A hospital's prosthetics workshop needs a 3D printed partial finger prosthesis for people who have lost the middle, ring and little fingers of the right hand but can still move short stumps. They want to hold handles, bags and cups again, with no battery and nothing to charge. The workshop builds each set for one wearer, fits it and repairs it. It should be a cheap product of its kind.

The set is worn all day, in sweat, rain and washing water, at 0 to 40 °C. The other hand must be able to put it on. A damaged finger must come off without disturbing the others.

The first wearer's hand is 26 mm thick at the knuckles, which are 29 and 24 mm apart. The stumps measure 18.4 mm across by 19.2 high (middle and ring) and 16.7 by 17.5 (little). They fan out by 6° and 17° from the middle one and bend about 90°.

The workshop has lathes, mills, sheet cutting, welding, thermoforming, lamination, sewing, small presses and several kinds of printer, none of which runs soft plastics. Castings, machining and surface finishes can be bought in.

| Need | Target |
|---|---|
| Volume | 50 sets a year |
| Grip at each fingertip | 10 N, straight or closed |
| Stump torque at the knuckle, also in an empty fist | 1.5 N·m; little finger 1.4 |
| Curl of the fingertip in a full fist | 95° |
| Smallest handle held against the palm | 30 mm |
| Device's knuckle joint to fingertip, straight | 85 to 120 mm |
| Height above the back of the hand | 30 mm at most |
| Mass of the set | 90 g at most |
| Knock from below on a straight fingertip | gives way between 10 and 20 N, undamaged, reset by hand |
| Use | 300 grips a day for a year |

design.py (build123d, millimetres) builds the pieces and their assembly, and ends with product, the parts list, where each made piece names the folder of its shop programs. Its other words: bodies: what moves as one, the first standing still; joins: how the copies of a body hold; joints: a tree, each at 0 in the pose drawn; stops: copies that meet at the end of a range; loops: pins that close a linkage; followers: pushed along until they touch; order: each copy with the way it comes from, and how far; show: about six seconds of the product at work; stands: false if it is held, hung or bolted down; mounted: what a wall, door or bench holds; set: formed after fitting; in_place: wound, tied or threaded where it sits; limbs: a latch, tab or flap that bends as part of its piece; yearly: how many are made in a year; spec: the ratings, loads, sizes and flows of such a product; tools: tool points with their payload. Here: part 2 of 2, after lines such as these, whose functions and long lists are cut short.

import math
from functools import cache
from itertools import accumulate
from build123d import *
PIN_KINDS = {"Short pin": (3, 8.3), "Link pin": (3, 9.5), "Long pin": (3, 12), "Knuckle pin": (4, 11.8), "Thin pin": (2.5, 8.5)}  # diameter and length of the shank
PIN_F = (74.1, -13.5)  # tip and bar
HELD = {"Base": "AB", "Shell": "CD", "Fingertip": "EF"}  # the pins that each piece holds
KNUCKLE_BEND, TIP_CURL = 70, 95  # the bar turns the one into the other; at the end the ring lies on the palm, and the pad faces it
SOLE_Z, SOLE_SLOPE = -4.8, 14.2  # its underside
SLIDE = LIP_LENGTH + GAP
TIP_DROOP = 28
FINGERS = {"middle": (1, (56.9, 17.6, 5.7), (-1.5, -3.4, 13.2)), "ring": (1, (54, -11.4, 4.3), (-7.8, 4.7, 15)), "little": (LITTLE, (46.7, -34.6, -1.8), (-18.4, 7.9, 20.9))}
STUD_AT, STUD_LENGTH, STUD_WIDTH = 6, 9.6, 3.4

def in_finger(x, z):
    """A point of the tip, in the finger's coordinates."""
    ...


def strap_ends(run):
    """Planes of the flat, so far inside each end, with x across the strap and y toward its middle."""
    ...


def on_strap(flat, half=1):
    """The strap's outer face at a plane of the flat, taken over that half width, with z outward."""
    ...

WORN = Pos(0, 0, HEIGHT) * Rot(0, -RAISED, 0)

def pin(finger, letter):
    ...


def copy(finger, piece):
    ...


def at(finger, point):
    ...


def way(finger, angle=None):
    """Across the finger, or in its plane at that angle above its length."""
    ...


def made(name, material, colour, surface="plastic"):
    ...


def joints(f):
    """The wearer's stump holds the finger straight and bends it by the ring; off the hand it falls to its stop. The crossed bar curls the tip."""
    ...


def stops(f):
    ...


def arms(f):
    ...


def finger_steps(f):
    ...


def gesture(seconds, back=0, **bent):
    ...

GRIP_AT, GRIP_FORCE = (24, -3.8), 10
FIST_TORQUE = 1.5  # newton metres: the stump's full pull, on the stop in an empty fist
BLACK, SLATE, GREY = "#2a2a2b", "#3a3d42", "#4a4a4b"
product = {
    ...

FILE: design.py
    "pieces": {
        "Hand plate": made("Hand plate", "PA12", SLATE),
        "Wrist strap": made("Wrist strap", "silicone", GREY),  # 70 Shore A
        **{name: made(name, "PA12", BLACK) for name in ("Stump ring", "Little stump ring")},
        **{name: made(name, "silicone", BLACK) for name in ("Pad", "Little pad")},  # 70 Shore A
        # The link's arms spring further than PLA bears, and the base's lips would be pulled across a filament print's layers: both are sintered with the plate
        **{name: made(name, "PA12", BLACK) for piece in ("Base", "Distal link") for name in (piece, f"Little {piece.lower()}")},
        **{name: made(name, "PLA", BLACK) for piece in ("Shell", "Fingertip") for name in (piece, f"Little {piece.lower()}")},
        # No printed bar that fits the shell's arch lasts under the daily grip. It is cut from sheet, to each wearer's size and with no tool, and anodised black
        **{name: made(name, "aluminium 6061-T6", BLACK, "anodised aluminium") for name in ("Bar", "Little bar")},
        **{name: {**made(name, "acetal (POM)", BLACK), "set": True} for name in PIN_KINDS}},
    "bodies": {"hand": ["Hand plate-1", "Wrist strap-1", *[c for f in FINGERS for c in (copy(f, "Base"), pin(f, "A"), pin(f, "B"))]],
               **{f"{f} {body}": copies for f in FINGERS for body, copies in (
                   ("shell", [copy(f, "Shell"), pin(f, "C"), pin(f, "D")]), ("ring", [copy(f, "Stump ring")]), ("link", [copy(f, "Distal link")]),
                   ("tip", [copy(f, "Fingertip"), copy(f, "Pad"), pin(f, "E"), pin(f, "F")]), ("bar", [copy(f, "Bar")]))}},
    "joins": [["Wrist strap-1", "Hand plate-1", "snap"],
              *[[copy(f, "Base"), "Hand plate-1", "snap"] for f in FINGERS],
              *[[copy(f, "Pad"), copy(f, "Fingertip"), "snap"] for f in FINGERS],
              *[[pin(f, letter), copy(f, piece), "stake"] for f in FINGERS for piece, letters in HELD.items() for letter in letters]],
    "joints": [joint for f in FINGERS for joint in joints(f)],
    "limbs": [arm for f in FINGERS for arm in arms(f)],
    "followers": [{"joint": arm["name"], "between": [arm["name"], copy(f, "Shell")], "toward": -1} for f in FINGERS for arm in arms(f)],
    "loops": [{"between": [f"{f} bar", f"{f} tip"], "at": at(f, PIN_F), "axis": way(f)} for f in FINGERS],
    "stops": [stop for f in FINGERS for stop in stops(f)],
    "order": [{"put": ["Hand plate-1"]},
              *[step for f in ("ring", "middle", "little") for step in (
                  {"group": f"{f} finger", "steps": finger_steps(f)},
                  {"put": [f"@{f} finger"], "path": [[SLIDE * FINGERS[f][0] * v for v in way(f, SOLE_SLOPE)], [40 * v for v in way(f, 90 + SOLE_SLOPE)]]})],
              {"put": ["Wrist strap-1"], "in_place": "wound", "from": list(Plane(WORN * on_strap(next(strap_ends(STUD_AT))).location).z_dir), "travel": 5}],  # buttoned on one stud, led under the wrist and buttoned on the other
    # Driven by the wearer's stumps alone: there is no motor, cable or board
    "tools": [{"on": copy(f, "Pad"), "at": at(f, in_finger(*GRIP_AT)), "payload_kg": 1} for f in FINGERS],
    "spec": {"grams": 60,
             "work": [{"drive": f"{f} knuckle", "by": "finger", "out": f"{f} curl", "travel": TIP_CURL, "newtons": GRIP_FORCE * GRIP_AT[0] * size} for f, (size, _, _) in FINGERS.items()],
             "loads": [*[{"on": copy(f, "Pad"), "newtons": GRIP_FORCE, "way": way(f, 90 - TIP_DROOP), "at": at(f, in_finger(*GRIP_AT))} for f in FINGERS],
                       *[{"joint": f"{f} knuckle", "newton_metres": FIST_TORQUE * size} for f, (size, _, _) in FINGERS.items()]]},
    "show": [gesture(1.3, middle=1, ring=1, little=1),
             gesture(0.9),
             gesture(0.8, middle=0.8, ring=0.4),
             gesture(0.8, middle=0.6, ring=0.8, little=1),
             gesture(0.8),
             gesture(0.7, back=1),
             gesture(0.7)],
    "stands": False,
    "mounted": ["Hand plate-1"],  # worn on the back of the hand
}
